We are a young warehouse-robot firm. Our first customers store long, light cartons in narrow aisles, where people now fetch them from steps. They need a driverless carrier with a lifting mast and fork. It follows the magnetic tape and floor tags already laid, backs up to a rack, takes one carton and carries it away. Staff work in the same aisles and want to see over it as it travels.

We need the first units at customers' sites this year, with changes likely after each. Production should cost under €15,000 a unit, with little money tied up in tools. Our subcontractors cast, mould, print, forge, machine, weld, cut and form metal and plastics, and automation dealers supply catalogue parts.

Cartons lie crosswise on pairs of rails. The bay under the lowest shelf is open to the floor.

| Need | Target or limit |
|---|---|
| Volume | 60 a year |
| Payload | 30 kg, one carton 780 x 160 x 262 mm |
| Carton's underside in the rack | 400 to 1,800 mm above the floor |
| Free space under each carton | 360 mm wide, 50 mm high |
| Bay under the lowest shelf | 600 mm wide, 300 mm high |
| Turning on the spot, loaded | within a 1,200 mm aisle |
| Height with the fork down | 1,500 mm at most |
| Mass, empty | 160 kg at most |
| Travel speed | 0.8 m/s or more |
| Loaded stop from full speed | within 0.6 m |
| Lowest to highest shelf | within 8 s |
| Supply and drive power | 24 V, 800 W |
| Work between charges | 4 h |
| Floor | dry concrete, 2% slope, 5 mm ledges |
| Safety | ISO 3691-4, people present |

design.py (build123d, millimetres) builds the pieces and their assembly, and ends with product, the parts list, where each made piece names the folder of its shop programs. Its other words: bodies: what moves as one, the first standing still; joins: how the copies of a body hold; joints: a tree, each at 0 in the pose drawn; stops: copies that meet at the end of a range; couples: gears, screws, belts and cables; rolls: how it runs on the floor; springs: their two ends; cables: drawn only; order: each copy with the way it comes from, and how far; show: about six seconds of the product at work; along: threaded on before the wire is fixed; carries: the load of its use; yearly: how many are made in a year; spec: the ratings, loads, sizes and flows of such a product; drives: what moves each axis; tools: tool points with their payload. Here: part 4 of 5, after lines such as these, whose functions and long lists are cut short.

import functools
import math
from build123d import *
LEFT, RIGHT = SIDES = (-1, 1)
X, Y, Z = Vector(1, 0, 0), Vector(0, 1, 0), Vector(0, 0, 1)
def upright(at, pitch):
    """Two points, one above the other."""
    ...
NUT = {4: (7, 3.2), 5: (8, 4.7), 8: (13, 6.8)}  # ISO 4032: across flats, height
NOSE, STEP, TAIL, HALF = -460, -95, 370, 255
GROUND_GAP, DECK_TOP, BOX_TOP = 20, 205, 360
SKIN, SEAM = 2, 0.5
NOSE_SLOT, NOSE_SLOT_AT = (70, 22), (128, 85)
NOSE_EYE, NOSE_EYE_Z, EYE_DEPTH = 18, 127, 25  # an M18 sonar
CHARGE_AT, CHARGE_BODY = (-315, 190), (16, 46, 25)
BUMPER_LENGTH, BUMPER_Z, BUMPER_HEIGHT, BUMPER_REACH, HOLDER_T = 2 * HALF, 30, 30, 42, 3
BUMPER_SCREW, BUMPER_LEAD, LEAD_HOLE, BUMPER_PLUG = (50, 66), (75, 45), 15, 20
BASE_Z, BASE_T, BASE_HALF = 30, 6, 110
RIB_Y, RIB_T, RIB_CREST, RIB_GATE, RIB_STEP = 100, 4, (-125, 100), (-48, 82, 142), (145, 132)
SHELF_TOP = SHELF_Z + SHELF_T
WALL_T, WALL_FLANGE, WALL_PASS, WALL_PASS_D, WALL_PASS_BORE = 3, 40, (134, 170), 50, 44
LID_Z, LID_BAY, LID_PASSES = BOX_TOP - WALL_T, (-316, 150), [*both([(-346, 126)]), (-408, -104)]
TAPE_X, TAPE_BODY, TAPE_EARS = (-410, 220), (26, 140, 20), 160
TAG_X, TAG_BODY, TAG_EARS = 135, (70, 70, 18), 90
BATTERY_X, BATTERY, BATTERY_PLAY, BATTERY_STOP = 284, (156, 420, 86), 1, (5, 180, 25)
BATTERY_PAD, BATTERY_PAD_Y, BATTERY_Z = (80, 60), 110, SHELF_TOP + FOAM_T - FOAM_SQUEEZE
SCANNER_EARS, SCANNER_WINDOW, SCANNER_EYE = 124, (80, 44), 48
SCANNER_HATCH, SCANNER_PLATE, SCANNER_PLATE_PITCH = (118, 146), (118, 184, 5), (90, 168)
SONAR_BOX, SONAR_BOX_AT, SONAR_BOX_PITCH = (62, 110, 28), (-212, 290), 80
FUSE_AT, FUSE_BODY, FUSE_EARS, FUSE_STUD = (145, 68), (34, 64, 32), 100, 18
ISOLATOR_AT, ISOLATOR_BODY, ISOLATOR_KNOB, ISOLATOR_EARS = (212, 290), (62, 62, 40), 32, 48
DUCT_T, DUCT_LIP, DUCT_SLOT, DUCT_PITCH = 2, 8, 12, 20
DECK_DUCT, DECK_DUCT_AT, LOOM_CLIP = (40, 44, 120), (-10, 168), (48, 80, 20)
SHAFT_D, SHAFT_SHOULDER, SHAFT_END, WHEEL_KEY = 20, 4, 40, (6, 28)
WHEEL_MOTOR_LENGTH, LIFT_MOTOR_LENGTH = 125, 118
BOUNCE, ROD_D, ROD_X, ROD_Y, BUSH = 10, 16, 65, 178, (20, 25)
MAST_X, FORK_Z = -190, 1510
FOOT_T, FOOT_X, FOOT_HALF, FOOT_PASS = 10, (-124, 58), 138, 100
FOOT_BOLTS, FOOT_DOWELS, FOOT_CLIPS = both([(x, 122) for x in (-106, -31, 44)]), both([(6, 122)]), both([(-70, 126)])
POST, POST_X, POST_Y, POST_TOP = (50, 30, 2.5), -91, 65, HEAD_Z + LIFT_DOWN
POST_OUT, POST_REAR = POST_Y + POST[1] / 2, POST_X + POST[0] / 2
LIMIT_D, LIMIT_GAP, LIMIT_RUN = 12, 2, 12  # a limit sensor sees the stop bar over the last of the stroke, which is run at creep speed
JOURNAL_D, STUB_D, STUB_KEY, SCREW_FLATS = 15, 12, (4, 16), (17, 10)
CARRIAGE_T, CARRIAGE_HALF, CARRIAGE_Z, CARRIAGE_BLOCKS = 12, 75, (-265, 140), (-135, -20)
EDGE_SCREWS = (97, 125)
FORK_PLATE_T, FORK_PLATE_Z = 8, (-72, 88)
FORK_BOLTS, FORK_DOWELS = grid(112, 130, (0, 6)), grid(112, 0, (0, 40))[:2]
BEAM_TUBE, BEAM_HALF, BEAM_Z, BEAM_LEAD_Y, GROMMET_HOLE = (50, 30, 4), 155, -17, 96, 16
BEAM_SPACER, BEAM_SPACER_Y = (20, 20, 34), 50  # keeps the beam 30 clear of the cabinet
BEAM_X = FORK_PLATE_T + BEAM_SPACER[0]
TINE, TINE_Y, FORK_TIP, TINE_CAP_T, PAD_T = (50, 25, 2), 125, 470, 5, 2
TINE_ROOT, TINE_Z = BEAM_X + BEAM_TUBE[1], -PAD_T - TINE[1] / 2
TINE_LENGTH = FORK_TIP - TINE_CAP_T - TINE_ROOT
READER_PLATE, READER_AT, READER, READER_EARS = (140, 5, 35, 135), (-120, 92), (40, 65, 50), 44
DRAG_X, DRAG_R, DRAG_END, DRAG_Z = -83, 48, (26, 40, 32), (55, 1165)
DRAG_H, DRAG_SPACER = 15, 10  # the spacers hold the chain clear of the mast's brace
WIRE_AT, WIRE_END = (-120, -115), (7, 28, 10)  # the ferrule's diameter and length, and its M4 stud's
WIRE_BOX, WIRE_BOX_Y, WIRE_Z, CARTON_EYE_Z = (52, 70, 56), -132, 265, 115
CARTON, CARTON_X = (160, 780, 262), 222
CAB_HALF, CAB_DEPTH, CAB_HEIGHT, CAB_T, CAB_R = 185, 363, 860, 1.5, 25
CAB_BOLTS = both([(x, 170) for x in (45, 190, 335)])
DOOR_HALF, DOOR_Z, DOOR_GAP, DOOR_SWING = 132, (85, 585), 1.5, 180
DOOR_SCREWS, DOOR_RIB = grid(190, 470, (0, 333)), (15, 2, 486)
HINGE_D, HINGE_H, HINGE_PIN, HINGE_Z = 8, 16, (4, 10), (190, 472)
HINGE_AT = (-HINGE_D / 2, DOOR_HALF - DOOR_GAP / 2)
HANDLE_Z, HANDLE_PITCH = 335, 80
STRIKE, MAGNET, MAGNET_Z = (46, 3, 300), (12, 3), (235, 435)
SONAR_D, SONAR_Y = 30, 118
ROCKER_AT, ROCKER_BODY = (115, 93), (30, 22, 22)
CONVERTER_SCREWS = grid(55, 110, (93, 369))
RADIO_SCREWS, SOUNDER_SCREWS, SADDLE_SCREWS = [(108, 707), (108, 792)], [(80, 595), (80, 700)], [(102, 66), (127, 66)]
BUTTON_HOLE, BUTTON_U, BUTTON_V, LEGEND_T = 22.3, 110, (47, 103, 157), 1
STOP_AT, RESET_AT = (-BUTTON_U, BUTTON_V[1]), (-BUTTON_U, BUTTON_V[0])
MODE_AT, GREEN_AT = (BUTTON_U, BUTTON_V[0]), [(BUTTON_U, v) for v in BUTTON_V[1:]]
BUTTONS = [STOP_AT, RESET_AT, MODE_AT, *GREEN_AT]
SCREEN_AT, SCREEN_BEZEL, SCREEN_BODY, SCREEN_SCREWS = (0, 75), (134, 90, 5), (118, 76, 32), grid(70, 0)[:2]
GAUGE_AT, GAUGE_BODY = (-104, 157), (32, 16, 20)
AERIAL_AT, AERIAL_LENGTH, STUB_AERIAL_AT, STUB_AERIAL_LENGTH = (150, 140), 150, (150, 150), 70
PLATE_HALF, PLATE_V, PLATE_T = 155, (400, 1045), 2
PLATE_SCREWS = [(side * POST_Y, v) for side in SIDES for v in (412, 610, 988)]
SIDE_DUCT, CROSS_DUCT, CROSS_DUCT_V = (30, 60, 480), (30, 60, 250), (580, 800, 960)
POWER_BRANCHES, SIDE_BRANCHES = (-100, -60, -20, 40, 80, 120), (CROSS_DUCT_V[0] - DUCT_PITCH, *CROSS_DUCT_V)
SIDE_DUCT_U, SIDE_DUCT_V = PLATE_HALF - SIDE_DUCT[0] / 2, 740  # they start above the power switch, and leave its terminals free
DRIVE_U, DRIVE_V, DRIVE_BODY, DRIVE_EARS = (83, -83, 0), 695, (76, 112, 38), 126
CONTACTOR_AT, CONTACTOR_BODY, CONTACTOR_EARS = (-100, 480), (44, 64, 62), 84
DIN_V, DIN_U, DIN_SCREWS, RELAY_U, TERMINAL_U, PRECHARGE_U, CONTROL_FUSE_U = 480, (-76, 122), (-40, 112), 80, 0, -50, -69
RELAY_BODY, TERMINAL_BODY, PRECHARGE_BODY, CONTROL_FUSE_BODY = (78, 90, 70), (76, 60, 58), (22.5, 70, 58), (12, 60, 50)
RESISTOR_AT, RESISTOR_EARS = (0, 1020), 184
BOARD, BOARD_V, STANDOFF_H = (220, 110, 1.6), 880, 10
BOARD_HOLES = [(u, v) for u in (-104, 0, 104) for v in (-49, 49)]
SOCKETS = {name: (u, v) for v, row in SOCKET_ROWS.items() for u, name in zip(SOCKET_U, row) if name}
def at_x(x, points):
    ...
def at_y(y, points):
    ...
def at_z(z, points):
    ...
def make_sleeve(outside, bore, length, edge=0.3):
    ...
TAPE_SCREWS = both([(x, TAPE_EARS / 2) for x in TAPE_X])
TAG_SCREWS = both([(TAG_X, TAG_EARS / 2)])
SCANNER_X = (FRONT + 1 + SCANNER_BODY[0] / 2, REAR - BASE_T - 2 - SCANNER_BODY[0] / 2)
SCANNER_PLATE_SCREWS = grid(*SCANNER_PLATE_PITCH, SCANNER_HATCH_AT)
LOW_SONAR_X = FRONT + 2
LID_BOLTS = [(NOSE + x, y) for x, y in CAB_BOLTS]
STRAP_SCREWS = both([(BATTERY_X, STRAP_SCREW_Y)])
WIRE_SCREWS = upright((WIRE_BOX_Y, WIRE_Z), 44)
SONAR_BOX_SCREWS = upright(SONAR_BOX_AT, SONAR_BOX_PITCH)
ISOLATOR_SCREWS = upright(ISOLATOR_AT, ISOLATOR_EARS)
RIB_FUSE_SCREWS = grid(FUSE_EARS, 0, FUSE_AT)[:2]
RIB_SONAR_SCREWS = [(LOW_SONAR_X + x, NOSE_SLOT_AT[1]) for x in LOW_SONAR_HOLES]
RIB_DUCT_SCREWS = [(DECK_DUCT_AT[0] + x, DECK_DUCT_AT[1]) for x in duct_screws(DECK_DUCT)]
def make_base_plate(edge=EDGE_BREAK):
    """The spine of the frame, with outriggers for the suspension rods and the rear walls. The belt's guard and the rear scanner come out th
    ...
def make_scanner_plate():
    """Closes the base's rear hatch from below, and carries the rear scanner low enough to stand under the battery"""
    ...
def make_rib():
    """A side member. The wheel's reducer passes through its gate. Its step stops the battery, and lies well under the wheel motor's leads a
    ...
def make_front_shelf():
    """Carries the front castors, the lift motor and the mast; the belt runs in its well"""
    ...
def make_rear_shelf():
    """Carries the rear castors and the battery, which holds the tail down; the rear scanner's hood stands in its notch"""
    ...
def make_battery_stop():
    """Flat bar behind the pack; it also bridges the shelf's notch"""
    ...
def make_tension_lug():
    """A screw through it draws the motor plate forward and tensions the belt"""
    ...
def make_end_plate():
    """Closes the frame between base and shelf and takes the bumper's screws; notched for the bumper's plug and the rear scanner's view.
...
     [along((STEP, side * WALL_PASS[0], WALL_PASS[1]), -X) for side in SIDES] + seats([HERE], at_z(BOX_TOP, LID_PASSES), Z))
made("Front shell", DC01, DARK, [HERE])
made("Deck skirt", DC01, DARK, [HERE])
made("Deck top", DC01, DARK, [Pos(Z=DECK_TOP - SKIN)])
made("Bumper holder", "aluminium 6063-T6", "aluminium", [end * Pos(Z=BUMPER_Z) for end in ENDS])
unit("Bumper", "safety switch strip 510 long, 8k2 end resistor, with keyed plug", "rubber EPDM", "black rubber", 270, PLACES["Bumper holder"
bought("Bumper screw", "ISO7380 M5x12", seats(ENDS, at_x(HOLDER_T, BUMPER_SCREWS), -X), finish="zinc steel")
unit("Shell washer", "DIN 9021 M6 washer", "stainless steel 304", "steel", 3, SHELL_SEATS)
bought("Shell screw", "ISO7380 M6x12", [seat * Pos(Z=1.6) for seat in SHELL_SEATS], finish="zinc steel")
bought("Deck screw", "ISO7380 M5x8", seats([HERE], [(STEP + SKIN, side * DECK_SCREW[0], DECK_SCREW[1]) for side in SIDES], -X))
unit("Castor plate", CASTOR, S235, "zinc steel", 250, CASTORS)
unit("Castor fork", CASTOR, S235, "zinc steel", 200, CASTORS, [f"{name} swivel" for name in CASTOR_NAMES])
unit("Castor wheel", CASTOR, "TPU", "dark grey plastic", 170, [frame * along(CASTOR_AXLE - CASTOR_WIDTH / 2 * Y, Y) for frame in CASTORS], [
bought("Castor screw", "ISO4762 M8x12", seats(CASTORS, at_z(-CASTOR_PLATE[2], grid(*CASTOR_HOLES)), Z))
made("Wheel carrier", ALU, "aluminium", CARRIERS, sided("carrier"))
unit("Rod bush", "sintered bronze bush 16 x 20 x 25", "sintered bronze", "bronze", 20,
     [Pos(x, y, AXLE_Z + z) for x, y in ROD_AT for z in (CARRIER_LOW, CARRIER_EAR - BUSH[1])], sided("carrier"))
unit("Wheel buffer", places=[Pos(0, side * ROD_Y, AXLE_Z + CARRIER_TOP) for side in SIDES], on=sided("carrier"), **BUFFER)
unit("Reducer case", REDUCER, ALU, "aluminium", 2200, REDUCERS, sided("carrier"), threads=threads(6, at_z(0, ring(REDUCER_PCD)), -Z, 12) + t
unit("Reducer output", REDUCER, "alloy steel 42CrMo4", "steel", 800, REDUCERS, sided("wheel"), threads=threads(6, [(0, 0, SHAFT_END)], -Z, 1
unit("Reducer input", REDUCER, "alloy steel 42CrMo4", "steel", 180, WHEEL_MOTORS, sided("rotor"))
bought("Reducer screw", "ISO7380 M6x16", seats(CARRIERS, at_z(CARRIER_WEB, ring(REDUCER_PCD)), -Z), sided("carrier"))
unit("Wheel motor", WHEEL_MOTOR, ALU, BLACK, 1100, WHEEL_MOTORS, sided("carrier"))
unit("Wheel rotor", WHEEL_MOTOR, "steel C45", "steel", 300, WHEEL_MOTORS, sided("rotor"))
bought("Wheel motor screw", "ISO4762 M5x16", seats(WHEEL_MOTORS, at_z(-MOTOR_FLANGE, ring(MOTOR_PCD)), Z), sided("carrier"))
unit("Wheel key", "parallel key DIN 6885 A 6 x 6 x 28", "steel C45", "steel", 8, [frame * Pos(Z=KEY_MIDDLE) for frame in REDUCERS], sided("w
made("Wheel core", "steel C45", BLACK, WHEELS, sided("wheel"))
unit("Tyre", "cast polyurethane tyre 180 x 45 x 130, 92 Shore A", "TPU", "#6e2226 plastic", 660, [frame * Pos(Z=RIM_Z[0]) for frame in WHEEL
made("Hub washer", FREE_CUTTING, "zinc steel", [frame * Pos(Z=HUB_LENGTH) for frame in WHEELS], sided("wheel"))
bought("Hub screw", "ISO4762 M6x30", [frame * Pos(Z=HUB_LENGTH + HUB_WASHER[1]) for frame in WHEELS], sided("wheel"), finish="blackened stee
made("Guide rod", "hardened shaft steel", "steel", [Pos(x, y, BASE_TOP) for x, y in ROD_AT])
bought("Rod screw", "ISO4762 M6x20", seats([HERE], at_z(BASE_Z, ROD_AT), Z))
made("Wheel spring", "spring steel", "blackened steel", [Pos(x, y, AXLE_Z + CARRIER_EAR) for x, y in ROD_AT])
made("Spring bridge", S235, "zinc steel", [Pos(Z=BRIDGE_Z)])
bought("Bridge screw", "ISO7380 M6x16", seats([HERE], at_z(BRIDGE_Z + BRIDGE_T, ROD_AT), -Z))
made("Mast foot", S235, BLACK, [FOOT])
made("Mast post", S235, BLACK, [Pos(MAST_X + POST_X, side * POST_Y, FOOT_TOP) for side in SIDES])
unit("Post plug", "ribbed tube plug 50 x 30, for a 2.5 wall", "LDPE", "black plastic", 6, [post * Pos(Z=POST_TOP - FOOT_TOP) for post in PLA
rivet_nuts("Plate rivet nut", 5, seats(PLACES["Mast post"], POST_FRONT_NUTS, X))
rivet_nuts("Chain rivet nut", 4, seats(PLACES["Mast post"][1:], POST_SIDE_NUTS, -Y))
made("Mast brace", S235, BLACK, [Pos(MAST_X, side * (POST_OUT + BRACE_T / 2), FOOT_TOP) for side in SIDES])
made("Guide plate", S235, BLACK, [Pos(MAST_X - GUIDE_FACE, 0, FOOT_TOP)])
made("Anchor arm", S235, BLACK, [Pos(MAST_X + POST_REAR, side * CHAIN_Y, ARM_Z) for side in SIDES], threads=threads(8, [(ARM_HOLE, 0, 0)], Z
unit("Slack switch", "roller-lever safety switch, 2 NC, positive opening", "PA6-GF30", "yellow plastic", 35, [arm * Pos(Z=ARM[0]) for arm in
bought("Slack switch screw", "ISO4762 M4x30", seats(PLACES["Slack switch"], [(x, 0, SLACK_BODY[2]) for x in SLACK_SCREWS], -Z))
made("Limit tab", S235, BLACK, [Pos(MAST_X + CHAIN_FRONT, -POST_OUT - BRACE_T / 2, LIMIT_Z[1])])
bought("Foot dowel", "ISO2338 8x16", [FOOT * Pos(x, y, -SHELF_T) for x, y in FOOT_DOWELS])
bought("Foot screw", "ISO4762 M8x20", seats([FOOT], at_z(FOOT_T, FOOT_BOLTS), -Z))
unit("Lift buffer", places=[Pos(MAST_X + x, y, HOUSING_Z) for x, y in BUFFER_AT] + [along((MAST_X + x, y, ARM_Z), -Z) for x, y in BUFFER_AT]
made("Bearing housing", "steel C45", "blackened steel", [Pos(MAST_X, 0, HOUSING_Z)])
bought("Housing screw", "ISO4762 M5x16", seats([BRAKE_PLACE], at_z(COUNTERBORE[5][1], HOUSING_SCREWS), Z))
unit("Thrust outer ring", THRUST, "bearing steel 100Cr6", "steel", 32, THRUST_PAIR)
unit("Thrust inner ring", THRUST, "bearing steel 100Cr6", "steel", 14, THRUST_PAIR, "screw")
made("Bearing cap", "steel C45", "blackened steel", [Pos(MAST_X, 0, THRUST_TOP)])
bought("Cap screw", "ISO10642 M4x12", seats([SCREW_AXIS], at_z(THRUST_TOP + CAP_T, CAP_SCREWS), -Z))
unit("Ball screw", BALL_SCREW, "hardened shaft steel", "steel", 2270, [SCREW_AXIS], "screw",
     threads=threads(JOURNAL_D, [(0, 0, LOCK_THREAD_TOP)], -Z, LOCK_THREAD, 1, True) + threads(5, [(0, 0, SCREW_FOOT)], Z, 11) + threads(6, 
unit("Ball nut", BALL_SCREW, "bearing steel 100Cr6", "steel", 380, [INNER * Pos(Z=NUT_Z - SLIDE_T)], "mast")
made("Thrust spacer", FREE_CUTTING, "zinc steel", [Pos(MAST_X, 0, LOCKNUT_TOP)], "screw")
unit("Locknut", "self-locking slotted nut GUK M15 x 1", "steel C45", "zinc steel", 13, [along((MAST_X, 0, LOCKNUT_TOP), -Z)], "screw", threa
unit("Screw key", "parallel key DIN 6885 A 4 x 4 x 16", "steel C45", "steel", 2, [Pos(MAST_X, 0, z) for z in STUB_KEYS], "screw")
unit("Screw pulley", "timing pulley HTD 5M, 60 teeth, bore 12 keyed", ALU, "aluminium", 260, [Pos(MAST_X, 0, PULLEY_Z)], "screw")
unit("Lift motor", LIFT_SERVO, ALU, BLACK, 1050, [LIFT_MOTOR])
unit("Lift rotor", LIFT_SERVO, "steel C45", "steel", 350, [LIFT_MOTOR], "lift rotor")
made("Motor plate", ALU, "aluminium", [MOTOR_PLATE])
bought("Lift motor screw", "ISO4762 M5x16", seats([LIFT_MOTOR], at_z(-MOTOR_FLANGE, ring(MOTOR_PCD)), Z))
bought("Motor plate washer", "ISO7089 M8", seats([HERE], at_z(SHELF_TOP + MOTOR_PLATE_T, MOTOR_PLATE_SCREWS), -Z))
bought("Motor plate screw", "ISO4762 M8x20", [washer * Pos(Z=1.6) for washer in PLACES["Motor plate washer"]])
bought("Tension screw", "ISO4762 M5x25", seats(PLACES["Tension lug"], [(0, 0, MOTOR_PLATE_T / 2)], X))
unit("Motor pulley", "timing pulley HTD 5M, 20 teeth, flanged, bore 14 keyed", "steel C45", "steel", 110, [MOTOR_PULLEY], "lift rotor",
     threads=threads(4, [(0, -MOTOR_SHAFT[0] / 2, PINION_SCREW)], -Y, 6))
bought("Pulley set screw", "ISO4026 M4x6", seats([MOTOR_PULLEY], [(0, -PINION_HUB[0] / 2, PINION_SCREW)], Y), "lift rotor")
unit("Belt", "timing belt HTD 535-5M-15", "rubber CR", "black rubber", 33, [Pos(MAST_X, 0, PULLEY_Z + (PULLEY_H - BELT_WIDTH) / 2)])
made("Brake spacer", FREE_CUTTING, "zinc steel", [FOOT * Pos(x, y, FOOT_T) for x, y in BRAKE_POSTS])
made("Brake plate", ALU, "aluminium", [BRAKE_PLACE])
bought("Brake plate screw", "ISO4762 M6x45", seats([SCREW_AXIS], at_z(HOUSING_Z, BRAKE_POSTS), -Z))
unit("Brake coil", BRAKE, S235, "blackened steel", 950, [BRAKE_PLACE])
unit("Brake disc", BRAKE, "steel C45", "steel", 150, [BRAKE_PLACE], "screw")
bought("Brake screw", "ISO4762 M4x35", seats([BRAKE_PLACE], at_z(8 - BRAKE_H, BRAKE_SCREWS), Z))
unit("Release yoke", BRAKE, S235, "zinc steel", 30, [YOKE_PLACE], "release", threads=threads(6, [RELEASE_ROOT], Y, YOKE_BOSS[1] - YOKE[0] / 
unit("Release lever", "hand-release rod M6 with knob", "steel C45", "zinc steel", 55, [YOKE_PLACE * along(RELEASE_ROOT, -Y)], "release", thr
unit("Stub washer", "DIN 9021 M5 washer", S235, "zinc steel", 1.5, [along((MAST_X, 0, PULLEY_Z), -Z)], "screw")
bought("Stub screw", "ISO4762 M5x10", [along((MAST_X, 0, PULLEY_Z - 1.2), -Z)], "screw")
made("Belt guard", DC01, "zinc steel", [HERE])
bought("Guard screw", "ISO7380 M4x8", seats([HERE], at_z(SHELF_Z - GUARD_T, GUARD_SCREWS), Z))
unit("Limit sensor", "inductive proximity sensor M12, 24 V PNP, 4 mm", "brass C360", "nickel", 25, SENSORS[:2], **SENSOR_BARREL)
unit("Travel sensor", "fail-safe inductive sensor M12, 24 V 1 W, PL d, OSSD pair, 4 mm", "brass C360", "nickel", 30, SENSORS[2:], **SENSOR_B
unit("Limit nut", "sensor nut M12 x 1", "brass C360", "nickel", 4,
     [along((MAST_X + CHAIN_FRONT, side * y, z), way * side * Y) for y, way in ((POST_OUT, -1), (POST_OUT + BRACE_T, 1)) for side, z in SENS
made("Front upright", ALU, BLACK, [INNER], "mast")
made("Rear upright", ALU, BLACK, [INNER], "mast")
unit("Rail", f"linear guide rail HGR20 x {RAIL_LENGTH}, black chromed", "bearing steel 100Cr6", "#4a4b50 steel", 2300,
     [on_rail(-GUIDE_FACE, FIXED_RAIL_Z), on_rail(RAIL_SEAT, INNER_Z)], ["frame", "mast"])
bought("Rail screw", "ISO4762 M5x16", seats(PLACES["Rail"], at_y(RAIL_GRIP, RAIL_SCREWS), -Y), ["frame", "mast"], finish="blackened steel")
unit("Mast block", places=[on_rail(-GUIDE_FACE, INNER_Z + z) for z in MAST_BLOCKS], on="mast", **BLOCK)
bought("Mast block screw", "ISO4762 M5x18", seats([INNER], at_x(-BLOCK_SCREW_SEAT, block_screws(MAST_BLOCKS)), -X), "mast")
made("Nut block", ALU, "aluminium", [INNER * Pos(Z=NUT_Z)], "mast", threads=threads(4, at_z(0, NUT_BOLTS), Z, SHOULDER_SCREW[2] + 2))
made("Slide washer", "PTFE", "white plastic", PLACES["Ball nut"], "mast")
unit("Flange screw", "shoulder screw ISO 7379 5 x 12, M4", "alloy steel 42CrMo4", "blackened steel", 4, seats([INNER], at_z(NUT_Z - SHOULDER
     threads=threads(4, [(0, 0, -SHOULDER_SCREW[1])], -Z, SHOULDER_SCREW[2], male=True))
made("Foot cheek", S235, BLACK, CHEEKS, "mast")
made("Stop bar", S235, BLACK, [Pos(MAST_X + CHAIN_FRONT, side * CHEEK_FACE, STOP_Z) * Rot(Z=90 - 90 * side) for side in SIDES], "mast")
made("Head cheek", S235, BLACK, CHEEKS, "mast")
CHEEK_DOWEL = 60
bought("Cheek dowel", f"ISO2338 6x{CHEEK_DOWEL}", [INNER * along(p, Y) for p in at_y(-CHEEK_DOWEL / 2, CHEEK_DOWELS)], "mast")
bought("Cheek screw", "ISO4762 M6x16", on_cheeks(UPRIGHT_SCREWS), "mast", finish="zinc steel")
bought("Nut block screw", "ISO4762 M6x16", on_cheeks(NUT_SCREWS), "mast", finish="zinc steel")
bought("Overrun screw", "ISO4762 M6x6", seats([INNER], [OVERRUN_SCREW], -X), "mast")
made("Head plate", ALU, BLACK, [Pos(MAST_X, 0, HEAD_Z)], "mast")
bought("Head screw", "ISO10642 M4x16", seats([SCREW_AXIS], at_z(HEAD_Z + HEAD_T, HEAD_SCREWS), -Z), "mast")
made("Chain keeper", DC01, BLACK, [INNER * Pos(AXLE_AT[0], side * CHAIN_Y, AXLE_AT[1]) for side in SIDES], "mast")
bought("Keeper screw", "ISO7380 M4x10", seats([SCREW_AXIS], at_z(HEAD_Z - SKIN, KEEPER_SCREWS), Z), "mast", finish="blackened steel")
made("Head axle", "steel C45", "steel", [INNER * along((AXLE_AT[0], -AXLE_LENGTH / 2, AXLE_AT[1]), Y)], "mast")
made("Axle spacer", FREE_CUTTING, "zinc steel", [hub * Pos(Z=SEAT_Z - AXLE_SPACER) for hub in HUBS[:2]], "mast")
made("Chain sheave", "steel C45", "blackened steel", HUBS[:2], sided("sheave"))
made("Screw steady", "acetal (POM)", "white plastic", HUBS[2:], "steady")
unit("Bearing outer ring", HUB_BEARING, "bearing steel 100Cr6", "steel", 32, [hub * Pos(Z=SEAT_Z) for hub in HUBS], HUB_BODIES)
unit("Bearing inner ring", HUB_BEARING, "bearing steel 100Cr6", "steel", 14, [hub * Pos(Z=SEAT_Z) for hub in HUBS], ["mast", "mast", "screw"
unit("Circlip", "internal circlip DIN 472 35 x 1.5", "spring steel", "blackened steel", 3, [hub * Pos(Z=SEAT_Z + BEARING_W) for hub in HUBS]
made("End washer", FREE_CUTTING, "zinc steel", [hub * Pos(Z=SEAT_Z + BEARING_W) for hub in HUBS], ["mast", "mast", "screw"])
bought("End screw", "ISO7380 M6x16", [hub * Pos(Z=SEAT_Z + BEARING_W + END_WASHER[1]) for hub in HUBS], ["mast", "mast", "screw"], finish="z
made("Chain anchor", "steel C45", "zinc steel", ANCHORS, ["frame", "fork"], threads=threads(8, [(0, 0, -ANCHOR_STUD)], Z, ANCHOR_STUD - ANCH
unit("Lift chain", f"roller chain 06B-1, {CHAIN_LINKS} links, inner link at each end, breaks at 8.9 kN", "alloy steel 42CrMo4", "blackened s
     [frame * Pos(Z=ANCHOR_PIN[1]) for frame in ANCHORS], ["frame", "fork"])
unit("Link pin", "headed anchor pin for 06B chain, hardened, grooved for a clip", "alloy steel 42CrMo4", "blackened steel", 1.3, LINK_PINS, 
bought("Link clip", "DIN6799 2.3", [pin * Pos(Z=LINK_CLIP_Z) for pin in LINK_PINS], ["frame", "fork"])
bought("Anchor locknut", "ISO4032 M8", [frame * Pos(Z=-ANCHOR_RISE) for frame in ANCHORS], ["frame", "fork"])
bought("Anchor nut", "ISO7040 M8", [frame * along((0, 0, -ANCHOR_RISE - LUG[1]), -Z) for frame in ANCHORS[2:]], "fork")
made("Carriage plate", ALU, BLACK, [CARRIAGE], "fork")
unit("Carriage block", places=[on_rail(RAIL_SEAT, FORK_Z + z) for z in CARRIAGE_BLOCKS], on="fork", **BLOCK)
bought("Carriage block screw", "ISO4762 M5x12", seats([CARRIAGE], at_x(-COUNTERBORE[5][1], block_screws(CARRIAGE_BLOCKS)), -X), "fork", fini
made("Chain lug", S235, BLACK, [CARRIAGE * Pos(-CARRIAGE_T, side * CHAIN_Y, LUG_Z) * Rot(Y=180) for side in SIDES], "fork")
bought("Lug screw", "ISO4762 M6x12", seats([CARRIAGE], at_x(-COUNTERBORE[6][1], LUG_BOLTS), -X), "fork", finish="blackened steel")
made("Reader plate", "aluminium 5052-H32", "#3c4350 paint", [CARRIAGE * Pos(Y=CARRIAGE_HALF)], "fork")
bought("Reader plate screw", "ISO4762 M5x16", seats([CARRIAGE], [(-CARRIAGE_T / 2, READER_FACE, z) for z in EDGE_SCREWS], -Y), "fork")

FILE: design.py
unit("Code reader", "laser code reader 24 V 3 W, RS-485", ALU, "#26241c plastic", 180, [CARRIAGE * facing((READER_AT[0], READER_FACE, READER_AT[1]), Y)], "fork",
     threads=threads(4, at_z(0, upright((0, 0), READER_EARS)), Z, 9))
bought("Reader screw", "ISO10642 M4x12", seats([CARRIAGE], at_y(CARRIAGE_HALF, READER_SCREWS), Y), "fork")
made("Drag spacer", ALU, BLACK, [facing((MAST_X + DRAG_FIXED_X, POST_OUT, DRAG_Z[1]), Y), CARRIAGE * facing((DRAG_X, READER_FACE, DRAG_Z[0]), Y)], ["frame", "fork"])
DRAG_ENDS = [spacer * Pos(Z=DRAG_SPACER) for spacer in PLACES["Drag spacer"]]
unit("Drag chain end", "end link of a 15 x 20 drag chain, R48, with a 7-pole terminal block", "PA6", "black plastic", 20, DRAG_ENDS, ["frame", "fork"])
bought("Fixed end screw", "ISO4762 M4x25", seats(DRAG_ENDS[:1], [(0, v, 4) for v in DRAG_SCREWS], -Z))
bought("Moving end screw", "ISO4762 M4x20", seats(DRAG_ENDS[1:], [(0, v, 4) for v in DRAG_SCREWS], -Z), "fork")
made("Wire bracket", DC01, BLACK, [CARRIAGE * Pos(Y=-CARRIAGE_HALF)], "fork")
bought("Wire bracket screw", "ISO7380 M5x12", seats([CARRIAGE], [(-CARRIAGE_T / 2, -CARRIAGE_HALF - SKIN, z) for z in EDGE_SCREWS], Y), "fork", finish="blackened steel")
unit("Wire end", "swaged ferrule for a draw wire, with M4 stud", "brass C360", "brass", 7, [Pos(*WIRE_AT, FORK_Z + WIRE_EYE[2] - SKIN)], "fork", threads=threads(4, ORIGIN, Z, WIRE_END[2], male=True))
bought("Wire nut", "ISO10511 M4", [Pos(*WIRE_AT, FORK_Z + WIRE_EYE[2])], "fork")
unit("Carton sensor", "diffuse photoelectric sensor 24 V PNP, 600 mm", "PC", "black plastic", 20, [CARRIAGE * facing((0, 0, CARTON_EYE_Z), X)], "fork")
bought("Carton sensor screw", "ISO4762 M4x30", seats([CARRIAGE], at_x(CARTON_EYE[2] - 1, EYE_SCREWS), -X), "fork")
made("Fork plate", S235, BLACK, [CARRIAGE], "fork")
made("Beam spacer", S235, BLACK, [CARRIAGE * Pos(FORK_PLATE_T, side * BEAM_SPACER_Y, BEAM_Z) for side in SIDES], "fork")
BEAM = CARRIAGE * Pos(BEAM_X + BEAM_TUBE[1] / 2, 0, BEAM_Z)
made("Fork beam", S235, BLACK, [BEAM], "fork")
unit("Grommet", "rubber grommet for a 16 hole", "rubber EPDM", "black rubber", 1, [BEAM * along(mouth, way) for mouth, way in BEAM_HOLES], "fork")
unit("Tube plug", "ribbed tube plug 50 x 30", "LDPE", "black plastic", 6, [BEAM * along((0, side * BEAM_HALF, 0), side * Y, Z) for side in SIDES], "fork")
made("Tine", S235, BLACK, [CARRIAGE * Pos(TINE_ROOT, side * TINE_Y, TINE_Z) for side in SIDES], "fork")
made("Tine cap", ALU, BLACK, TINE_ENDS, "fork", threads=threads(LIMIT_D, [(0, 0, TINE_CAP_T)], -Z, TINE_CAP_T + CAP_SPIGOT, 1))
bought("Tine screw", "ISO10642 M3x8", seats(PLACES["Tine"], [TINE_HOLE], Z), "fork", finish="blackened steel")
made("Tine pad", "rubber NBR", "black rubber", [CARRIAGE * Pos(TINE_ROOT + TINE_LENGTH / 2, side * TINE_Y, -PAD_T) for side in SIDES], "fork")
unit("Tip sensor", "diffuse photoelectric sensor M12, 24 V PNP, 100 mm", "brass C360", "nickel", 20, [frame * Pos(Z=TINE_CAP_T - TIP_LENGTH) for frame in TINE_ENDS], "fork",
     threads=threads(LIMIT_D, ORIGIN, Z, TIP_LENGTH, 1, True))
unit("Tip nut", "sensor nut M12 x 1", "brass C360", "nickel", 4, seats(TINE_ENDS, [(0, 0, -CAP_SPIGOT)], Z), "fork", threads=threads(LIMIT_D, ORIGIN, Z, 4, 1))
bought("Fork dowel", "ISO2338 6x20", [CARRIAGE * along(p, X) for p in at_x(-CARRIAGE_T, FORK_DOWELS)], "fork")
bought("Fork screw", "ISO4762 M8x20", seats([CARRIAGE], at_x(FORK_PLATE_T, FORK_BOLTS), -X), "fork", finish="blackened steel")
unit("Carton", "corrugated carton 780 x 160 x 262", "card", "#ab9064 paint", 600, [Pos(CARTON_X, 0, FORK_Z)], "fork", prop=True)

# ---------------------------------------------------------------- supply and sensors in the chassis
unit("Battery", "lithium iron phosphate pack 25.6 V 50 Ah, 80 A, with BMS protection and thermistor", "ABS", "black plastic", 13500, [Pos(BATTERY_X, 0, BATTERY_Z)])
made("Battery strap", DC01, "zinc steel", [Pos(BATTERY_X, 0, SHELF_TOP)])
made("Battery pad", "foam", "black rubber", [Pos(BATTERY_X, side * BATTERY_PAD_Y, SHELF_TOP) for side in SIDES])
bought("Strap screw", "ISO4762 M5x10", seats([HERE], at_z(SHELF_TOP + SKIN, STRAP_SCREWS), -Z))
RIB_FACE = RIB_Y + RIB_T
FUSES = [along((FUSE_AT[0], side * RIB_FACE, FUSE_AT[1]), side * Y, -side * Z) for side in SIDES]
unit("Charge fuse", "covered fuse holder with 25 A 32 V bolt-in fuse", "PBT-GF30 V0", "black plastic", 80, FUSES[:1])
unit("Main fuse", "covered fuse holder with 40 A 32 V bolt-in fuse", "PBT-GF30 V0", "black plastic", 80, FUSES[1:])
unit("Isolator", "battery isolator 32 V 100 A, lockable, with terminal cover", "PA6 V0", "#b8202c plastic", 160, [facing((STEP - WALL_T, *ISOLATOR_AT), X)],
     threads=threads(4, at_z(0, upright((0, 0), ISOLATOR_EARS)), -Z, 9))
bought("Isolator screw", "ISO7380 M4x10", seats([HERE], at_x(STEP, ISOLATOR_SCREWS), -X))
DUCT = dict(material="PVC", finish="grey plastic")
unit("Deck duct", "slotted wiring duct 40 x 44, 120 long", grams=30, places=[facing((DECK_DUCT_AT[0], side * RIB_FACE, DECK_DUCT_AT[1]), side * Y) for side in SIDES], **DUCT)
unit("Loom clip", "wire saddle 48 x 80, for a screw", grams=12, places=[FOOT * Pos(x, y, FOOT_T) for x, y in FOOT_CLIPS], **DUCT)
bought("Rib screw", "ISO7380 M4x8", [p for side in SIDES for t, points in ((3, RIB_FUSE_SCREWS + RIB_SONAR_SCREWS), (DUCT_T, RIB_DUCT_SCREWS)) for p in seats([HERE], at_y(side * (RIB_FACE + t), points), -side * Y)])
bought("Clip screw", "ISO7380 M4x8", [clip * Pos(Z=DUCT_T) for clip in PLACES["Loom clip"]])
unit("Charge socket", "charging socket 20 A with pilot contact and cap, snap-in", "PC V0", "grey plastic", 30, [facing((CHARGE_AT[0], -HALF, CHARGE_AT[1]), -Y)])
SCANNERS = [Pos(SCANNER_X[0], 0, BOX_TOP), Pos(SCANNER_X[1], 0, BASE_Z) * Rot(Z=180)]
unit("Scanner", "safety laser scanner 24 V 4 W, IEC 61496 type 3, PL d, 3 m protective field, four field sets on two input pairs, 70 ms, OSSD pair", "PC", "#15181f plastic", 670, SCANNERS)
made("Scanner plate", S235, "zinc steel", [Pos(Z=BASE_Z - SCANNER_PLATE[2])])
bought("Scanner plate screw", "ISO7380 M5x10", seats(PLACES["Scanner plate"], at_z(0, SCANNER_PLATE_SCREWS), Z))
bought("Scanner screw", "ISO4762 M5x10", seats(SCANNERS, at_z(3, upright((0, 0), SCANNER_EARS)), -Z))
unit("Low sonar", "safety ultrasonic transducer in a holder, 34 x 10 degrees, 2 m protective field", "PBT-GF30", "black plastic", 30,
     [along((LOW_SONAR_X, side * RIB_FACE, NOSE_SLOT_AT[1]), side * Y, X) for side in SIDES])
SONAR_BOX_THREADS = upright((0, 0), SONAR_BOX_PITCH)
unit("Sonar controller", "safety ultrasonic evaluation unit 24 V 3 W, two transducers, category 3, PL d, 100 ms, OSSD pair", ALU, "yellow plastic", 250,
     [facing((STEP - WALL_T, *SONAR_BOX_AT), -X)], threads=threads(4, at_z(0, SONAR_BOX_THREADS), Z, 9))
bought("Sonar controller screw", "ISO7380 M4x10", seats([HERE], at_x(STEP, SONAR_BOX_SCREWS), -X))
unit("Eye sonar", "ultrasonic sensor M18, short, 24 V 1 W, PNP", "PBT-GF30", "black plastic", 15, [facing((NOSE, 0, NOSE_EYE_Z), -X)], threads=threads(NOSE_EYE, ORIGIN, -Z, EYE_DEPTH, 1, True))
unit("Eye nut", "sensor nut M18 x 1", "PA6", "black plastic", 2, seats(PLACES["Eye sonar"], [(0, 0, -SKIN)], Z), threads=threads(NOSE_EYE, ORIGIN, Z, 4, 1))
unit("Tape sensor", "magnetic guide sensor, 16 points, 24 V 1 W, RS-485", "ABS", "black plastic", 150, [Pos(x, 0, BASE_Z - 3) for x in TAPE_X])
unit("Tag reader", "RFID floor tag reader 24 V 1 W, RS-485", "ABS", "black plastic", 120, [Pos(TAG_X, 0, BASE_Z - 3)])
bought("Floor sensor screw", "ISO7380 M5x10", seats([HERE], at_z(BASE_Z - 3, TAPE_SCREWS + TAG_SCREWS), Z))
unit("Wire encoder", "draw-wire encoder 2 m, 24 V 1 W, RS-485", ALU, "aluminium", 350, [Pos(STEP - WALL_T, WIRE_BOX_Y, WIRE_Z)],
     threads=threads(4, [(0, y - WIRE_BOX_Y, z - WIRE_Z) for y, z in WIRE_SCREWS], -X, 9))
bought("Encoder screw", "ISO7380 M4x10", seats([HERE], at_x(STEP, WIRE_SCREWS), -X))

# ---------------------------------------------------------------- electrical plate
made("Electrical plate", "galvanised steel DX51D", "zinc steel", [PLATE])
bought("Plate screw", "ISO4762 M5x16", seats([PLATE], at_z(0, PLATE_SCREWS), -Z))
unit("Servo drive", "servo drive 24 V, 25 A rated, 60 A peak, CANopen, two-channel STO, sin/cos encoder output, safe brake output with varistor clamp and release input", ALU, BLACK, 450,
     [PLATE * Pos(u, DRIVE_V) for u in DRIVE_U])
unit("Contactor", "DC contactor 100 A, coil 24 V 4 W, with mirror contact and terminal cover", "PBT-GF30 V0", "grey plastic", 350, [PLATE * Pos(*CONTACTOR_AT)])
unit("Braking resistor", "braking resistor 5 ohm 100 W with thermal switch", ALU, "aluminium", 250, [PLATE * Pos(*RESISTOR_AT)])
bought("Plate clinch nut", "CLINCH M4", seats([PLATE], at_z(-PLATE_T, PLATE_NUTS), Z))
bought("Unit screw", "ISO7380 M4x8", seats([PLATE], at_z(3, UNIT_SCREWS) + at_z(1, RAIL_FIXINGS) + at_z(DUCT_T, DUCT_SCREWS), -Z))
unit("Side duct", "slotted wiring duct 30 x 60, 480 long", grams=125, places=[PLATE * Pos(side * SIDE_DUCT_U, SIDE_DUCT_V) * Rot(Z=90) for side in SIDES], **DUCT)
unit("Power duct", "slotted wiring duct 30 x 60, 250 long, with six branches", grams=55, places=[PLATE * Pos(0, CROSS_DUCT_V[0])], **DUCT)
unit("Cross duct", "slotted wiring duct 30 x 60, 250 long", grams=65, places=[PLATE * Pos(0, v) for v in CROSS_DUCT_V[1:]], **DUCT)
unit("DIN rail", "top-hat rail 35 x 7.5", DC01, "zinc steel", 60, [PLATE * Pos(0, DIN_V)])
unit("Safety relay", "configurable safety controller 24 V 7 W, PL e, with two-encoder speed monitor, field-select outputs, and OSSD, switch-strip and feedback inputs",
     "PA6 V0", "yellow plastic", 480, [PLATE * Pos(RELAY_U, DIN_V)])
unit("Control fuse", "rail-mounted blade fuse terminal with 5 A fuse", "PA6 V0", "dark grey plastic", 25, [PLATE * Pos(CONTROL_FUSE_U, DIN_V)])
unit("Precharge relay", "precharge relay 24 V 1 W with 10 ohm 25 W resistor", "PA6 V0", "grey plastic", 90, [PLATE * Pos(PRECHARGE_U, DIN_V)])
unit("Terminal block", "two-pole distribution block 100 A, finger-safe", "PA6 V0", "grey plastic", 150, [PLATE * Pos(TERMINAL_U, DIN_V)])
bought("Standoff", "STANDOFF M3x10", [PLATE * Pos(u, v, -PLATE_T) for u, v in STANDOFFS])
BOARD_PLACE = PLATE * Pos(0, BOARD_V, STANDOFF_H - PLATE_T)
made("Controller board", "FR4", "green plastic", [BOARD_PLACE])

bought("Board screw", "ISO4762 M3x8", seats([BOARD_PLACE], at_z(BOARD[2], BOARD_HOLES), -Z))


# ---------------------------------------------------------------- cabinet
def inside_left(screws):
    """The place of a unit on the inside of the cabinet's left side, and its threads."""
    x, z = (sum(values) / len(screws) for values in zip(*screws))
    return CABINET * facing((x, CAB_T - CAB_HALF, z), Y), [(x - a, b - z) for a, b in screws]


SIDE_UNITS = {"Converter": ((70, 128, 24), CONVERTER_SCREWS, "isolated DC converter 18-36 V in, 24 V 100 W out", 350),
              "Radio": ((24, 104, 24), RADIO_SCREWS, "Wi-Fi serial modem 24 V 2 W, two aerials", 90),
              "Sounder": ((24, 124, 24), SOUNDER_SCREWS, "warning sounder 24 V 2 W", 70)}
made("Cabinet front", DC01, WHITE, [CABINET])
made("Control panel", DC01, WHITE, [CONSOLE])
made("Cabinet side", DC01, WHITE, [CABINET * Pos(0, side * CAB_HALF, WALL_TOP / 2) * Rot(X=90 - 90 * side) for side in SIDES])
made("Cabinet top", DC01, WHITE, [CABINET * Pos(Z=WALL_TOP)])
bought("Cabinet nut", "CLINCH M6", seats([CABINET], at_z(CAB_T, CAB_BOLTS), -Z) + seats([CABINET], at_z(WALL_TOP - CAB_T, TOP_BOLTS), Z))
bought("Cabinet screw", "ISO4762 M6x10", seats([HERE], at_z(LID_Z, LID_BOLTS), Z))
bought("Top screw", "ISO7380 M6x8", seats([CABINET], at_z(CAB_HEIGHT, TOP_BOLTS), -Z), finish="zinc steel")
STRIKE_Y = -DOOR_HALF
made("Door strike", S235, WHITE, [CABINET * Pos(CAB_T, STRIKE_Y, DOOR_MIDDLE)])
bought("Magnet", "MAGNET 12x3", [CABINET * along((CAB_T, STRIKE_Y + MAGNET_Y, z), X) for z in MAGNET_Z])
unit("Hinge pin", "weld-on lift-off hinge 8 x 32, pin half", S235, "blackened steel", 8, [CABINET * Pos(*HINGE_AT, z) for z in HINGE_Z])
unit("Hinge socket", "weld-on lift-off hinge 8 x 32, socket half", S235, "blackened steel", 6, PLACES["Hinge pin"], "door")
made("Door", DC01, WHITE, [CABINET], "door")
made("Door rib", S235, "zinc steel", [CABINET * Pos(CAB_T, y - DOOR_RIB_HOLE, (DOOR_SCREWS[0][1] + DOOR_SCREWS[-1][1]) / 2) for y, _ in DOOR_SCREWS[:2]], "door")
bought("Door screw", "ISO7380 M4x10", seats([CABINET], at_x(0, DOOR_SCREWS), X), "door", finish="zinc steel")
bought("Door nut", "ISO10511 M4", seats([CABINET], at_x(CAB_T + DOOR_RIB[1], DOOR_SCREWS), -X), "door")
unit("Handle", "bow handle, 80 centres, M4", ALU, WHITE, 15, [CABINET * facing((0, 0, HANDLE_Z), -X)], "door", threads=threads(4, at_z(0, upright((0, 0), HANDLE_PITCH)), Z, 9))
bought("Handle screw", "ISO7380 M4x8", seats([CABINET], at_x(CAB_T, HANDLE_SCREWS), -X), "door")
for name, (_, screws, what, grams) in SIDE_UNITS.items():
    place, own = inside_left(screws)
    unit(name, what, ALU, "dark grey plastic", grams, [place], threads=threads(4, at_z(0, own), Z, 9))
SADDLE_PLACE, SADDLE_THREADS = inside_left(SADDLE_SCREWS)
unit("Lead saddle", "stand-off cable saddle with two M4 inserts", "PA6", "black plastic", 10, [SADDLE_PLACE], threads=threads(4, at_z(0, SADDLE_THREADS), Z, 9))
bought("Side screw", "ISO7380 M4x8", seats([CABINET], at_y(-CAB_HALF, SIDE_SCREWS), Y), finish="zinc steel")
unit("Power switch", "rocker switch 30 x 22, 16 A, snap-in", "PA6", "#2a1418 plastic", 12, [CABINET * facing((ROCKER_AT[0], -CAB_HALF, ROCKER_AT[1]), -Y)])
SONARS = [CABINET * facing((0, side * SONAR_Y, SCANNER_EYE), -X) for side in SIDES]
unit("Sonar", "ultrasonic sensor M30, 24 V 1 W, PNP", "PBT-GF30", "black plastic", 60, SONARS, threads=threads(SONAR_D, ORIGIN, -Z, SONAR_DEPTH, 1.5, True))
unit("Sonar nut", "sensor nut M30 x 1.5", "PA6", "black plastic", 5, seats(SONARS, [(0, 0, -CAB_T)], Z), threads=threads(SONAR_D, ORIGIN, Z, 5, 1.5))
BARREL = dict(threads=threads(BARREL_D, ORIGIN, -Z, 16, 1, True))
unit("Legend plate", "legend holder for 22 mm buttons", "ABS", "black plastic", 2, [CONSOLE * Pos(*at) for at in BUTTONS])
unit("Stop button", "emergency stop button 22 mm, 40 mushroom, 2 NC", "PC", "#b8202c plastic", 50, [CONSOLE * Pos(*STOP_AT, LEGEND_T)], **BARREL)
unit("Reset button", "push button 22 mm, amber, 1 NO", "PC", "#8a5a22 plastic", 30, [CONSOLE * Pos(*RESET_AT, LEGEND_T)], **BARREL)
unit("Green button", "lit push button 22 mm, green, 24 V, 1 NO", "PC", "#1f9a55 plastic", 30, [CONSOLE * Pos(*at, LEGEND_T) for at in GREEN_AT], **BARREL)
unit("Mode switch", "selector switch 22 mm, three positions: auto, manual, push", "PC", "black plastic", 35, [CONSOLE * Pos(*MODE_AT, LEGEND_T)], **BARREL)
unit("Button nut", "ring nut M22 x 1", "PA6", "black plastic", 2, seats([CONSOLE], at_z(-CAB_T, BUTTONS), Z), threads=threads(BARREL_D, ORIGIN, Z, RING_NUT[1], 1))
SCREEN = "touch screen 4.3 inch, 24 V 4 W, RS-485"
unit("Screen", SCREEN, "ABS", "#17181d plastic", 280, [CONSOLE * Pos(*SCREEN_AT)], threads=threads(4, at_z(-SCREEN_BODY[2], SCREEN_SCREWS), Z, 9))
unit("Screen glass", SCREEN, "glass", "#4a6488 plastic", 10, PLACES["Screen"])
made("Screen clamp", DC01, "zinc steel", PLACES["Screen"])
bought("Clamp screw", "ISO7380 M4x8", seats(PLACES["Screen"], at_z(-SCREEN_BODY[2] - CAB_T, SCREEN_SCREWS), Z))
unit("Battery gauge", "battery gauge 24 V, snap-in", "ABS", "#1a2426 plastic", 12, [CONSOLE * Pos(*GAUGE_AT)])
unit("Aerial", "hinged 2.4 GHz aerial on a bulkhead stud", "TPE", "black plastic", 20, [CONSOLE * Pos(*AERIAL_AT)], threads=threads(6, ORIGIN, -Z, AERIAL_STUD, 0.75, True))
unit("Stub aerial", "2.4 GHz stub aerial on a bulkhead stud", "TPE", "black plastic", 10, [CABINET * Pos(*STUB_AERIAL_AT, CAB_HEIGHT)], threads=threads(6, ORIGIN, -Z, AERIAL_STUD, 0.75, True))
unit("Aerial nut", "bulkhead nut M6 x 0.75", "brass C360", "brass", 0.45, seats(PLACES["Aerial"] + PLACES["Stub aerial"], [(0, 0, -CAB_T)], Z), threads=threads(6, ORIGIN, Z, 2, 0.75))


def make_side_unit(name):
    body, screws = SIDE_UNITS[name][:2]
    return make_boxed(name, body, inside_left(screws)[1])


def copies(name, shape=None):
    """Every copy of a piece in its place; a screw is made from its name."""
    shape = shape or make_screw(PIECES[name]["bought"])
    return [place * shape for place in PLACES[name]]


if __name__ == "__main__":
    assembly = Compound(children=[
        *copies("Base plate", make_base_plate()),  # Base plate
        *copies("Rib", make_rib()),  # Rib
        *copies("End plate", make_end_plate()),  # End plate
        *copies("Front shelf", make_front_shelf()),  # Front shelf
        *copies("Rear shelf", make_rear_shelf()),  # Rear shelf
        *copies("Battery stop", make_battery_stop()),  # Battery stop
        *copies("Tension lug", make_tension_lug()),  # Tension lug
        *copies("Left wall", make_left_wall()),  # Left wall
        *copies("Right wall", make_right_wall()),  # Right wall
        *copies("Box post", make_box_post()),  # Box post
        *copies("Box lid", make_box_lid()),  # Box lid
        *copies("Large clinch nut", make_clinch_nut(6)),  # Large clinch nut
        *copies("Small clinch nut", make_clinch_nut(5)),  # Small clinch nut
        *copies("Wall grommet", make_grommet(WALL_PASS_D, WALL_PASS_BORE, WALL_T)),  # Wall grommet
        *copies("Front shell", make_front_shell()),  # Front shell
        *copies("Deck skirt", make_deck_skirt()),  # Deck skirt
        *copies("Deck top", make_deck_top()),  # Deck top
        *copies("Bumper holder", make_bumper_holder()),  # Bumper holder
        *copies("Bumper", make_switch_strip()),  # Bumper
        *copies("Bumper screw"),  # Bumper screw
        *copies("Shell washer", make_ring(18, 6.4, 1.6)),  # Shell washer
        *copies("Shell screw"),  # Shell screw
        *copies("Deck screw"),  # Deck screw
        *copies("Castor plate", make_castor_plate()),  # Castor plate
        *copies("Castor fork", make_castor_fork()),  # Castor fork
        *copies("Castor wheel", make_castor_wheel()),  # Castor wheel
        *copies("Castor screw"),  # Castor screw
        *copies("Wheel carrier", make_wheel_carrier()),  # Wheel carrier
        *copies("Rod bush", make_sleeve(BUSH[0] + 0.04, ROD_D + 0.06, BUSH[1])),  # Rod bush

        *copies("Wheel buffer", make_buffer()),  # Wheel buffer
        *copies("Reducer case", make_reducer_case()),  # Reducer case
        *copies("Reducer output", make_reducer_output()),  # Reducer output
        *copies("Reducer input", make_reducer_input()),  # Reducer input
        *copies("Reducer screw"),  # Reducer screw
        *copies("Wheel motor", make_wheel_motor()),  # Wheel motor
        *copies("Wheel rotor", make_rotor()),  # Wheel rotor
        *copies("Wheel motor screw"),  # Wheel motor screw
        *copies("Wheel key", make_key(SHAFT_D, *WHEEL_KEY)),  # Wheel key
        *copies("Wheel core", make_wheel_core()),  # Wheel core
        *copies("Tyre", make_tyre()),  # Tyre
        *copies("Hub washer", make_hub_washer()),  # Hub washer
        *copies("Hub screw"),  # Hub screw
        *copies("Guide rod", make_guide_rod()),  # Guide rod
        *copies("Rod screw"),  # Rod screw
        *copies("Wheel spring", make_wheel_spring()),  # Wheel spring
        *copies("Spring bridge", make_spring_bridge()),  # Spring bridge
        *copies("Bridge screw"),  # Bridge screw
        *copies("Mast foot", make_mast_foot()),  # Mast foot
        *copies("Mast post", make_mast_post()),  # Mast post
        *copies("Post plug", make_tube_plug(POST)),  # Post plug
        *copies("Plate rivet nut", make_rivet_nut(5)),  # Plate rivet nut
        *copies("Chain rivet nut", make_rivet_nut(4)),  # Chain rivet nut
        *copies("Mast brace", make_mast_brace()),  # Mast brace
        *copies("Guide plate", make_guide_plate()),  # Guide plate
        *copies("Anchor arm", make_anchor_arm()),  # Anchor arm
        *copies("Slack switch", make_slack_switch()),  # Slack switch
        *copies("Slack switch screw"),  # Slack switch screw
        *copies("Limit tab", make_limit_tab()),  # Limit tab
        *copies("Foot dowel", make_dowel(8, 16)),  # Foot dowel
        *copies("Foot screw"),  # Foot screw
        *copies("Lift buffer", make_buffer()),  # Lift buffer
        *copies("Bearing housing", make_bearing_housing()),  # Bearing housing
        *copies("Housing screw"),  # Housing screw
        *copies("Thrust outer ring", make_outer_ring()),  # Thrust outer ring
        *copies("Thrust inner ring", make_inner_ring()),  # Thrust inner ring
        *copies("Bearing cap", make_bearing_cap()),  # Bearing cap
        *copies("Cap screw"),  # Cap screw
        *copies("Ball screw", make_ball_screw()),  # Ball screw
        *copies("Ball nut", make_ball_nut()),  # Ball nut
        *copies("Thrust spacer", make_thrust_spacer()),  # Thrust spacer
        *copies("Locknut", make_locknut()),  # Locknut
        *copies("Screw key", make_key(STUB_D, *STUB_KEY)),  # Screw key
        *copies("Screw pulley", make_screw_pulley()),  # Screw pulley
        *copies("Lift motor", make_motor(LIFT_MOTOR_LENGTH)),  # Lift motor
        *copies("Lift rotor", make_rotor()),  # Lift rotor
        *copies("Lift motor screw"),  # Lift motor screw
        *copies("Motor plate", make_motor_plate()),  # Motor plate
        *copies("Motor plate washer", make_ring(16, 8.4, 1.6)),  # Motor plate washer
        *copies("Motor plate screw"),  # Motor plate screw
        *copies("Tension screw"),  # Tension screw
        *copies("Motor pulley", make_motor_pulley()),  # Motor pulley
        *copies("Pulley set screw"),  # Pulley set screw
        *copies("Belt", make_belt()),  # Belt
        *copies("Brake spacer", make_brake_spacer()),  # Brake spacer
        *copies("Brake plate", make_brake_plate()),  # Brake plate
        *copies("Brake plate screw"),  # Brake plate screw
        *copies("Brake coil", make_brake_coil()),  # Brake coil
        *copies("Brake disc", make_brake_disc()),  # Brake disc
        *copies("Brake screw"),  # Brake screw
        *copies("Release yoke", make_release_yoke()),  # Release yoke
        *copies("Release lever", make_release_lever()),  # Release lever
        *copies("Stub washer", make_ring(15, 5.3, 1.2)),  # Stub washer
        *copies("Stub screw"),  # Stub screw
        *copies("Belt guard", make_belt_guard()),  # Belt guard
        *copies("Guard screw"),  # Guard screw
        *copies("Limit sensor", make_ring(LIMIT_D, 0, LIMIT_LENGTH)),  # Limit sensor
        *copies("Travel sensor", make_ring(LIMIT_D, 0, LIMIT_LENGTH)),  # Travel sensor
        *copies("Limit nut", make_nut(LIMIT_D, 17, 4)),  # Limit nut
        *copies("Front upright", make_front_upright()),  # Front upright
        *copies("Rear upright", make_rear_upright()),  # Rear upright
        *copies("Rail", make_rail()),  # Rail
        *copies("Rail screw"),  # Rail screw
        *copies("Mast block", make_rail_block()),  # Mast block
        *copies("Mast block screw"),  # Mast block screw
        *copies("Nut block", make_nut_block()),  # Nut block
        *copies("Slide washer", make_slide_washer()),  # Slide washer
        *copies("Flange screw", make_shoulder_screw()),  # Flange screw
        *copies("Nut block screw"),  # Nut block screw
        *copies("Stop bar", make_stop_bar()),  # Stop bar
        *copies("Foot cheek", make_foot_cheek()),  # Foot cheek
        *copies("Head cheek", make_head_cheek()),  # Head cheek
        *copies("Cheek dowel", make_dowel(6, CHEEK_DOWEL)),  # Cheek dowel
        *copies("Cheek screw"),  # Cheek screw
        *copies("Overrun screw"),  # Overrun screw
        *copies("Head plate", make_head_plate()),  # Head plate
        *copies("Head screw"),  # Head screw
        *copies("Chain keeper", make_chain_keeper()),  # Chain keeper
        *copies("Keeper screw"),  # Keeper screw
        *copies("Head axle", make_head_axle()),  # Head axle
        *copies("Axle spacer", make_axle_spacer()),  # Axle spacer
        *copies("Chain sheave", make_chain_sheave()),  # Chain sheave
        *copies("Screw steady", make_screw_steady()),  # Screw steady
        *copies("Bearing outer ring", make_outer_ring()),  # Bearing outer ring
        *copies("Bearing inner ring", make_inner_ring()),  # Bearing inner ring
        *copies("Circlip", make_circlip()),  # Circlip
        *copies("End washer", make_end_washer()),  # End washer
        *copies("End screw"),  # End screw
        *copies("Chain anchor", make_chain_anchor()),  # Chain anchor
        *copies("Lift chain", make_chain_end()),  # Lift chain
        *copies("Link pin", make_link_pin()),  # Link pin
        *copies("Link clip", make_link_clip()),  # Link clip
        *copies("Anchor locknut", make_nut(8, *NUT[8])),  # Anchor locknut
        *copies("Anchor nut", make_nylon_nut(8)),  # Anchor nut
        *copies("Carriage plate", make_carriage_plate()),  # Carriage plate
        *copies("Carriage block", make_rail_block()),  # Carriage block
        *copies("Carriage block screw"),  # Carriage block screw
        *copies("Chain lug", make_chain_lug()),  # Chain lug
        *copies("Lug screw"),  # Lug screw
        *copies("Reader plate", make_reader_plate()),  # Reader plate
        *copies("Reader plate screw"),  # Reader plate screw
        *copies("Code reader", make_code_reader()),  # Code reader
        *copies("Reader screw"),  # Reader screw
        *copies("Drag spacer", make_drag_spacer()),  # Drag spacer
        *copies("Drag chain end", make_drag_end()),  # Drag chain end
        *copies("Fixed end screw"),  # Fixed end screw
        *copies("Moving end screw"),  # Moving end screw
        *copies("Wire bracket", make_wire_bracket()),  # Wire bracket
        *copies("Wire bracket screw"),  # Wire bracket screw
        *copies("Wire end", make_wire_end()),  # Wire end
        *copies("Wire nut", make_nylon_nut(4)),  # Wire nut
        *copies("Carton sensor", make_carton_sensor()),  # Carton sensor
        *copies("Carton sensor screw"),  # Carton sensor screw
        *copies("Fork plate", make_fork_plate()),  # Fork plate
        *copies("Beam spacer", make_beam_spacer()),  # Beam spacer
        *copies("Fork beam", make_fork_beam()),  # Fork beam
        *copies("Grommet", make_grommet(GROMMET_HOLE, 12, BEAM_TUBE[2])),  # Grommet
        *copies("Tube plug", make_tube_plug(BEAM_TUBE)),  # Tube plug
        *copies("Tine", make_tine()),  # Tine
        *copies("Tine cap", make_tine_cap()),  # Tine cap
        *copies("Tine screw"),  # Tine screw
        *copies("Tine pad", make_tine_pad()),  # Tine pad
        *copies("Tip sensor", make_ring(LIMIT_D, 0, TIP_LENGTH)),  # Tip sensor
        *copies("Tip nut", make_nut(LIMIT_D, 17, 4)),  # Tip nut
        *copies("Fork dowel", make_dowel(6, 20)),  # Fork dowel
        *copies("Fork screw"),  # Fork screw
        *copies("Carton", make_carton()),  # Carton
        *copies("Battery", make_battery()),  # Battery
        *copies("Battery strap", make_battery_strap()),  # Battery strap
        *copies("Battery pad", make_battery_pad()),  # Battery pad
        *copies("Strap screw"),  # Strap screw
        *copies("Charge fuse", make_eared("Charge fuse", FUSE_BODY, FUSE_EARS, 4)),  # Charge fuse
        *copies("Main fuse", make_eared("Main fuse", FUSE_BODY, FUSE_EARS, 4)),  # Main fuse
        *copies("Isolator", make_isolator()),  # Isolator
        *copies("Isolator screw"),  # Isolator screw
        *copies("Deck duct", make_duct(DECK_DUCT)),  # Deck duct
        *copies("Loom clip", make_duct(LOOM_CLIP)),  # Loom clip
        *copies("Rib screw"),  # Rib screw
        *copies("Clip screw"),  # Clip screw
        *copies("Charge socket", make_snap_in(CHARGE_BODY, (22, 56, 3), SKIN, (14, 44, 6))),  # Charge socket
        *copies("Scanner", make_scanner()),  # Scanner
        *copies("Scanner screw"),  # Scanner screw
        *copies("Scanner plate", make_scanner_plate()),  # Scanner plate
        *copies("Scanner plate screw"),  # Scanner plate screw
        *copies("Low sonar", make_low_sonar()),  # Low sonar
        *copies("Sonar controller", make_boxed("Sonar controller", SONAR_BOX, SONAR_BOX_THREADS)),  # Sonar controller
        *copies("Sonar controller screw"),  # Sonar controller screw
        *copies("Eye sonar", make_sonar(NOSE_EYE, EYE_DEPTH)),  # Eye sonar
        *copies("Eye nut", make_nut(NOSE_EYE, 24, 4)),  # Eye nut
        *copies("Tape sensor", make_eared("Tape sensor", TAPE_BODY, TAPE_EARS, 5)),  # Tape sensor
        *copies("Tag reader", make_eared("Tag reader", TAG_BODY, TAG_EARS, 5)),  # Tag reader
        *copies("Floor sensor screw"),  # Floor sensor screw
        *copies("Wire encoder", make_wire_encoder()),  # Wire encoder
        *copies("Encoder screw"),  # Encoder screw
        *copies("Electrical plate", make_electrical_plate()),  # Electrical plate
        *copies("Plate screw"),  # Plate screw
        *copies("Servo drive", make_eared("Servo drive", DRIVE_BODY, DRIVE_EARS, 4)),  # Servo drive
        *copies("Contactor", make_eared("Contactor", CONTACTOR_BODY, CONTACTOR_EARS, 4)),  # Contactor
        *copies("Braking resistor", make_resistor()),  # Braking resistor
        *copies("Plate clinch nut", make_clinch_nut(4)),  # Plate clinch nut
        *copies("Unit screw"),  # Unit screw
        *copies("Side duct", make_duct(SIDE_DUCT, [v - SIDE_DUCT_V for v in SIDE_BRANCHES])),  # Side duct
        *copies("Power duct", make_duct(CROSS_DUCT, POWER_BRANCHES)),  # Power duct
        *copies("Cross duct", make_duct(CROSS_DUCT)),  # Cross duct
        *copies("DIN rail", make_din_rail()),  # DIN rail
        *copies("Safety relay", make_din_unit("Safety relay", RELAY_BODY)),  # Safety relay
        *copies("Precharge relay", make_din_unit("Precharge relay", PRECHARGE_BODY)),  # Precharge relay
        *copies("Control fuse", make_control_fuse()),  # Control fuse
        *copies("Terminal block", make_din_unit("Terminal block", TERMINAL_BODY)),  # Terminal block
        *copies("Standoff", make_ring(STANDOFF_D, 3, STANDOFF_H)),  # Standoff
        *copies("Controller board", make_controller_board()),  # Controller board
        *copies("Board screw"),  # Board screw
        *copies("Cabinet front", make_cabinet_front()),  # Cabinet front
        *copies("Control panel", make_control_panel()),  # Control panel
        *copies("Cabinet side", make_cabinet_side()),  # Cabinet side
        *copies("Cabinet top", make_cabinet_top()),  # Cabinet top
        *copies("Cabinet nut", make_clinch_nut(6)),  # Cabinet nut
        *copies("Cabinet screw"),  # Cabinet screw
        *copies("Top screw"),  # Top screw
        *copies("Door strike", make_door_strike()),  # Door strike
        *copies("Magnet", make_ring(MAGNET[0], 0, MAGNET[1])),  # Magnet
        *copies("Hinge pin", make_hinge_half(RIGHT)),  # Hinge pin
        *copies("Hinge socket", make_hinge_half(LEFT)),  # Hinge socket
        *copies("Door", make_door()),  # Door
        *copies("Door rib", make_door_rib()),  # Door rib
        *copies("Door screw"),  # Door screw
        *copies("Door nut", make_nylon_nut(4)),  # Door nut
        *copies("Handle", make_handle()),  # Handle
        *copies("Handle screw"),  # Handle screw
        *copies("Converter", make_side_unit("Converter")),  # Converter
        *copies("Radio", make_side_unit("Radio")),  # Radio
        *copies("Sounder", make_side_unit("Sounder")),  # Sounder
        *copies("Lead saddle", make_lead_saddle(SADDLE_THREADS)),  # Lead saddle
        *copies("Side screw"),  # Side screw
        *copies("Power switch", make_snap_in(ROCKER_BODY, (36, 27, 2), CAB_T, (26, 18, 5))),  # Power switch
        *copies("Sonar", make_sonar(SONAR_D, SONAR_DEPTH)),  # Sonar
        *copies("Sonar nut", make_nut(SONAR_D, 36, 5)),  # Sonar nut
        *copies("Legend plate", make_legend_plate()),  # Legend plate
        *copies("Stop button", make_button(MUSHROOM_HEAD)),  # Stop button
        *copies("Reset button", make_button(PUSH_HEAD)),  # Reset button
        *copies("Green button", make_button(PUSH_HEAD)),  # Green button
        *copies("Mode switch", make_selector()),  # Mode switch
        *copies("Button nut", make_nut(BARREL_D, *RING_NUT)),  # Button nut
        *copies("Screen", make_screen()),  # Screen
        *copies("Screen glass", make_screen_glass()),  # Screen glass
        *copies("Screen clamp", make_screen_clamp()),  # Screen clamp
        *copies("Clamp screw"),  # Clamp screw
        *copies("Battery gauge", make_snap_in(GAUGE_BODY, (37, 21, 2), CAB_T, (28, 12, 2.5))),  # Battery gauge
        *copies("Aerial", make_aerial()),  # Aerial
        *copies("Stub aerial", make_stub_aerial()),  # Stub aerial
        *copies("Aerial nut", make_nut(6, 8, 2)),  # Aerial nut
    ])

# ================================================================ cables
def place_of(copy):
    name, _, number = copy.rpartition("-")
    return PLACES[name][int(number) - 1]


def tip(copy, point, way):
    """Where a lead leaves a copy, and its direction."""
    frame = Plane(place_of(copy))
    return frame.from_local_coords(point), frame.from_local_coords(way) - frame.origin


def plug(unit, name="lead", number=1):
    root, way = PLUGS[unit][name]
    return tip(f"{unit}-{number}", Vector(root) + way * PLUG_LENGTH, way)


def socket(name):
    return tip("Controller board-1", (*SOCKETS[name], BOARD[2]), Z)


def back(copy, depth, u=0, v=0):
    return tip(copy, (u, v, -depth), -Z)


def wheel_plug(number, side, offset=0):
    return tip(f"Wheel motor-{number}", (side * MOTOR_PLUG[0], MOTOR_PLUG[1], MOTOR_PLUG[2] / 2 + offset - WHEEL_MOTOR_LENGTH), Y)


def lift_plug(side):
    return tip("Lift motor-1", (side * MOTOR_PLUG[0], MOTOR_PLUG[1] - 7, -LIFT_MOTOR_LENGTH), -Z)


def bumper_plug(number):
    return tip(f"Bumper-{number}", (HOLDER_T - BUMPER_PLUG, BUMPER_LEAD[0], BUMPER_LEAD[1] - BUMPER_Z), -X)
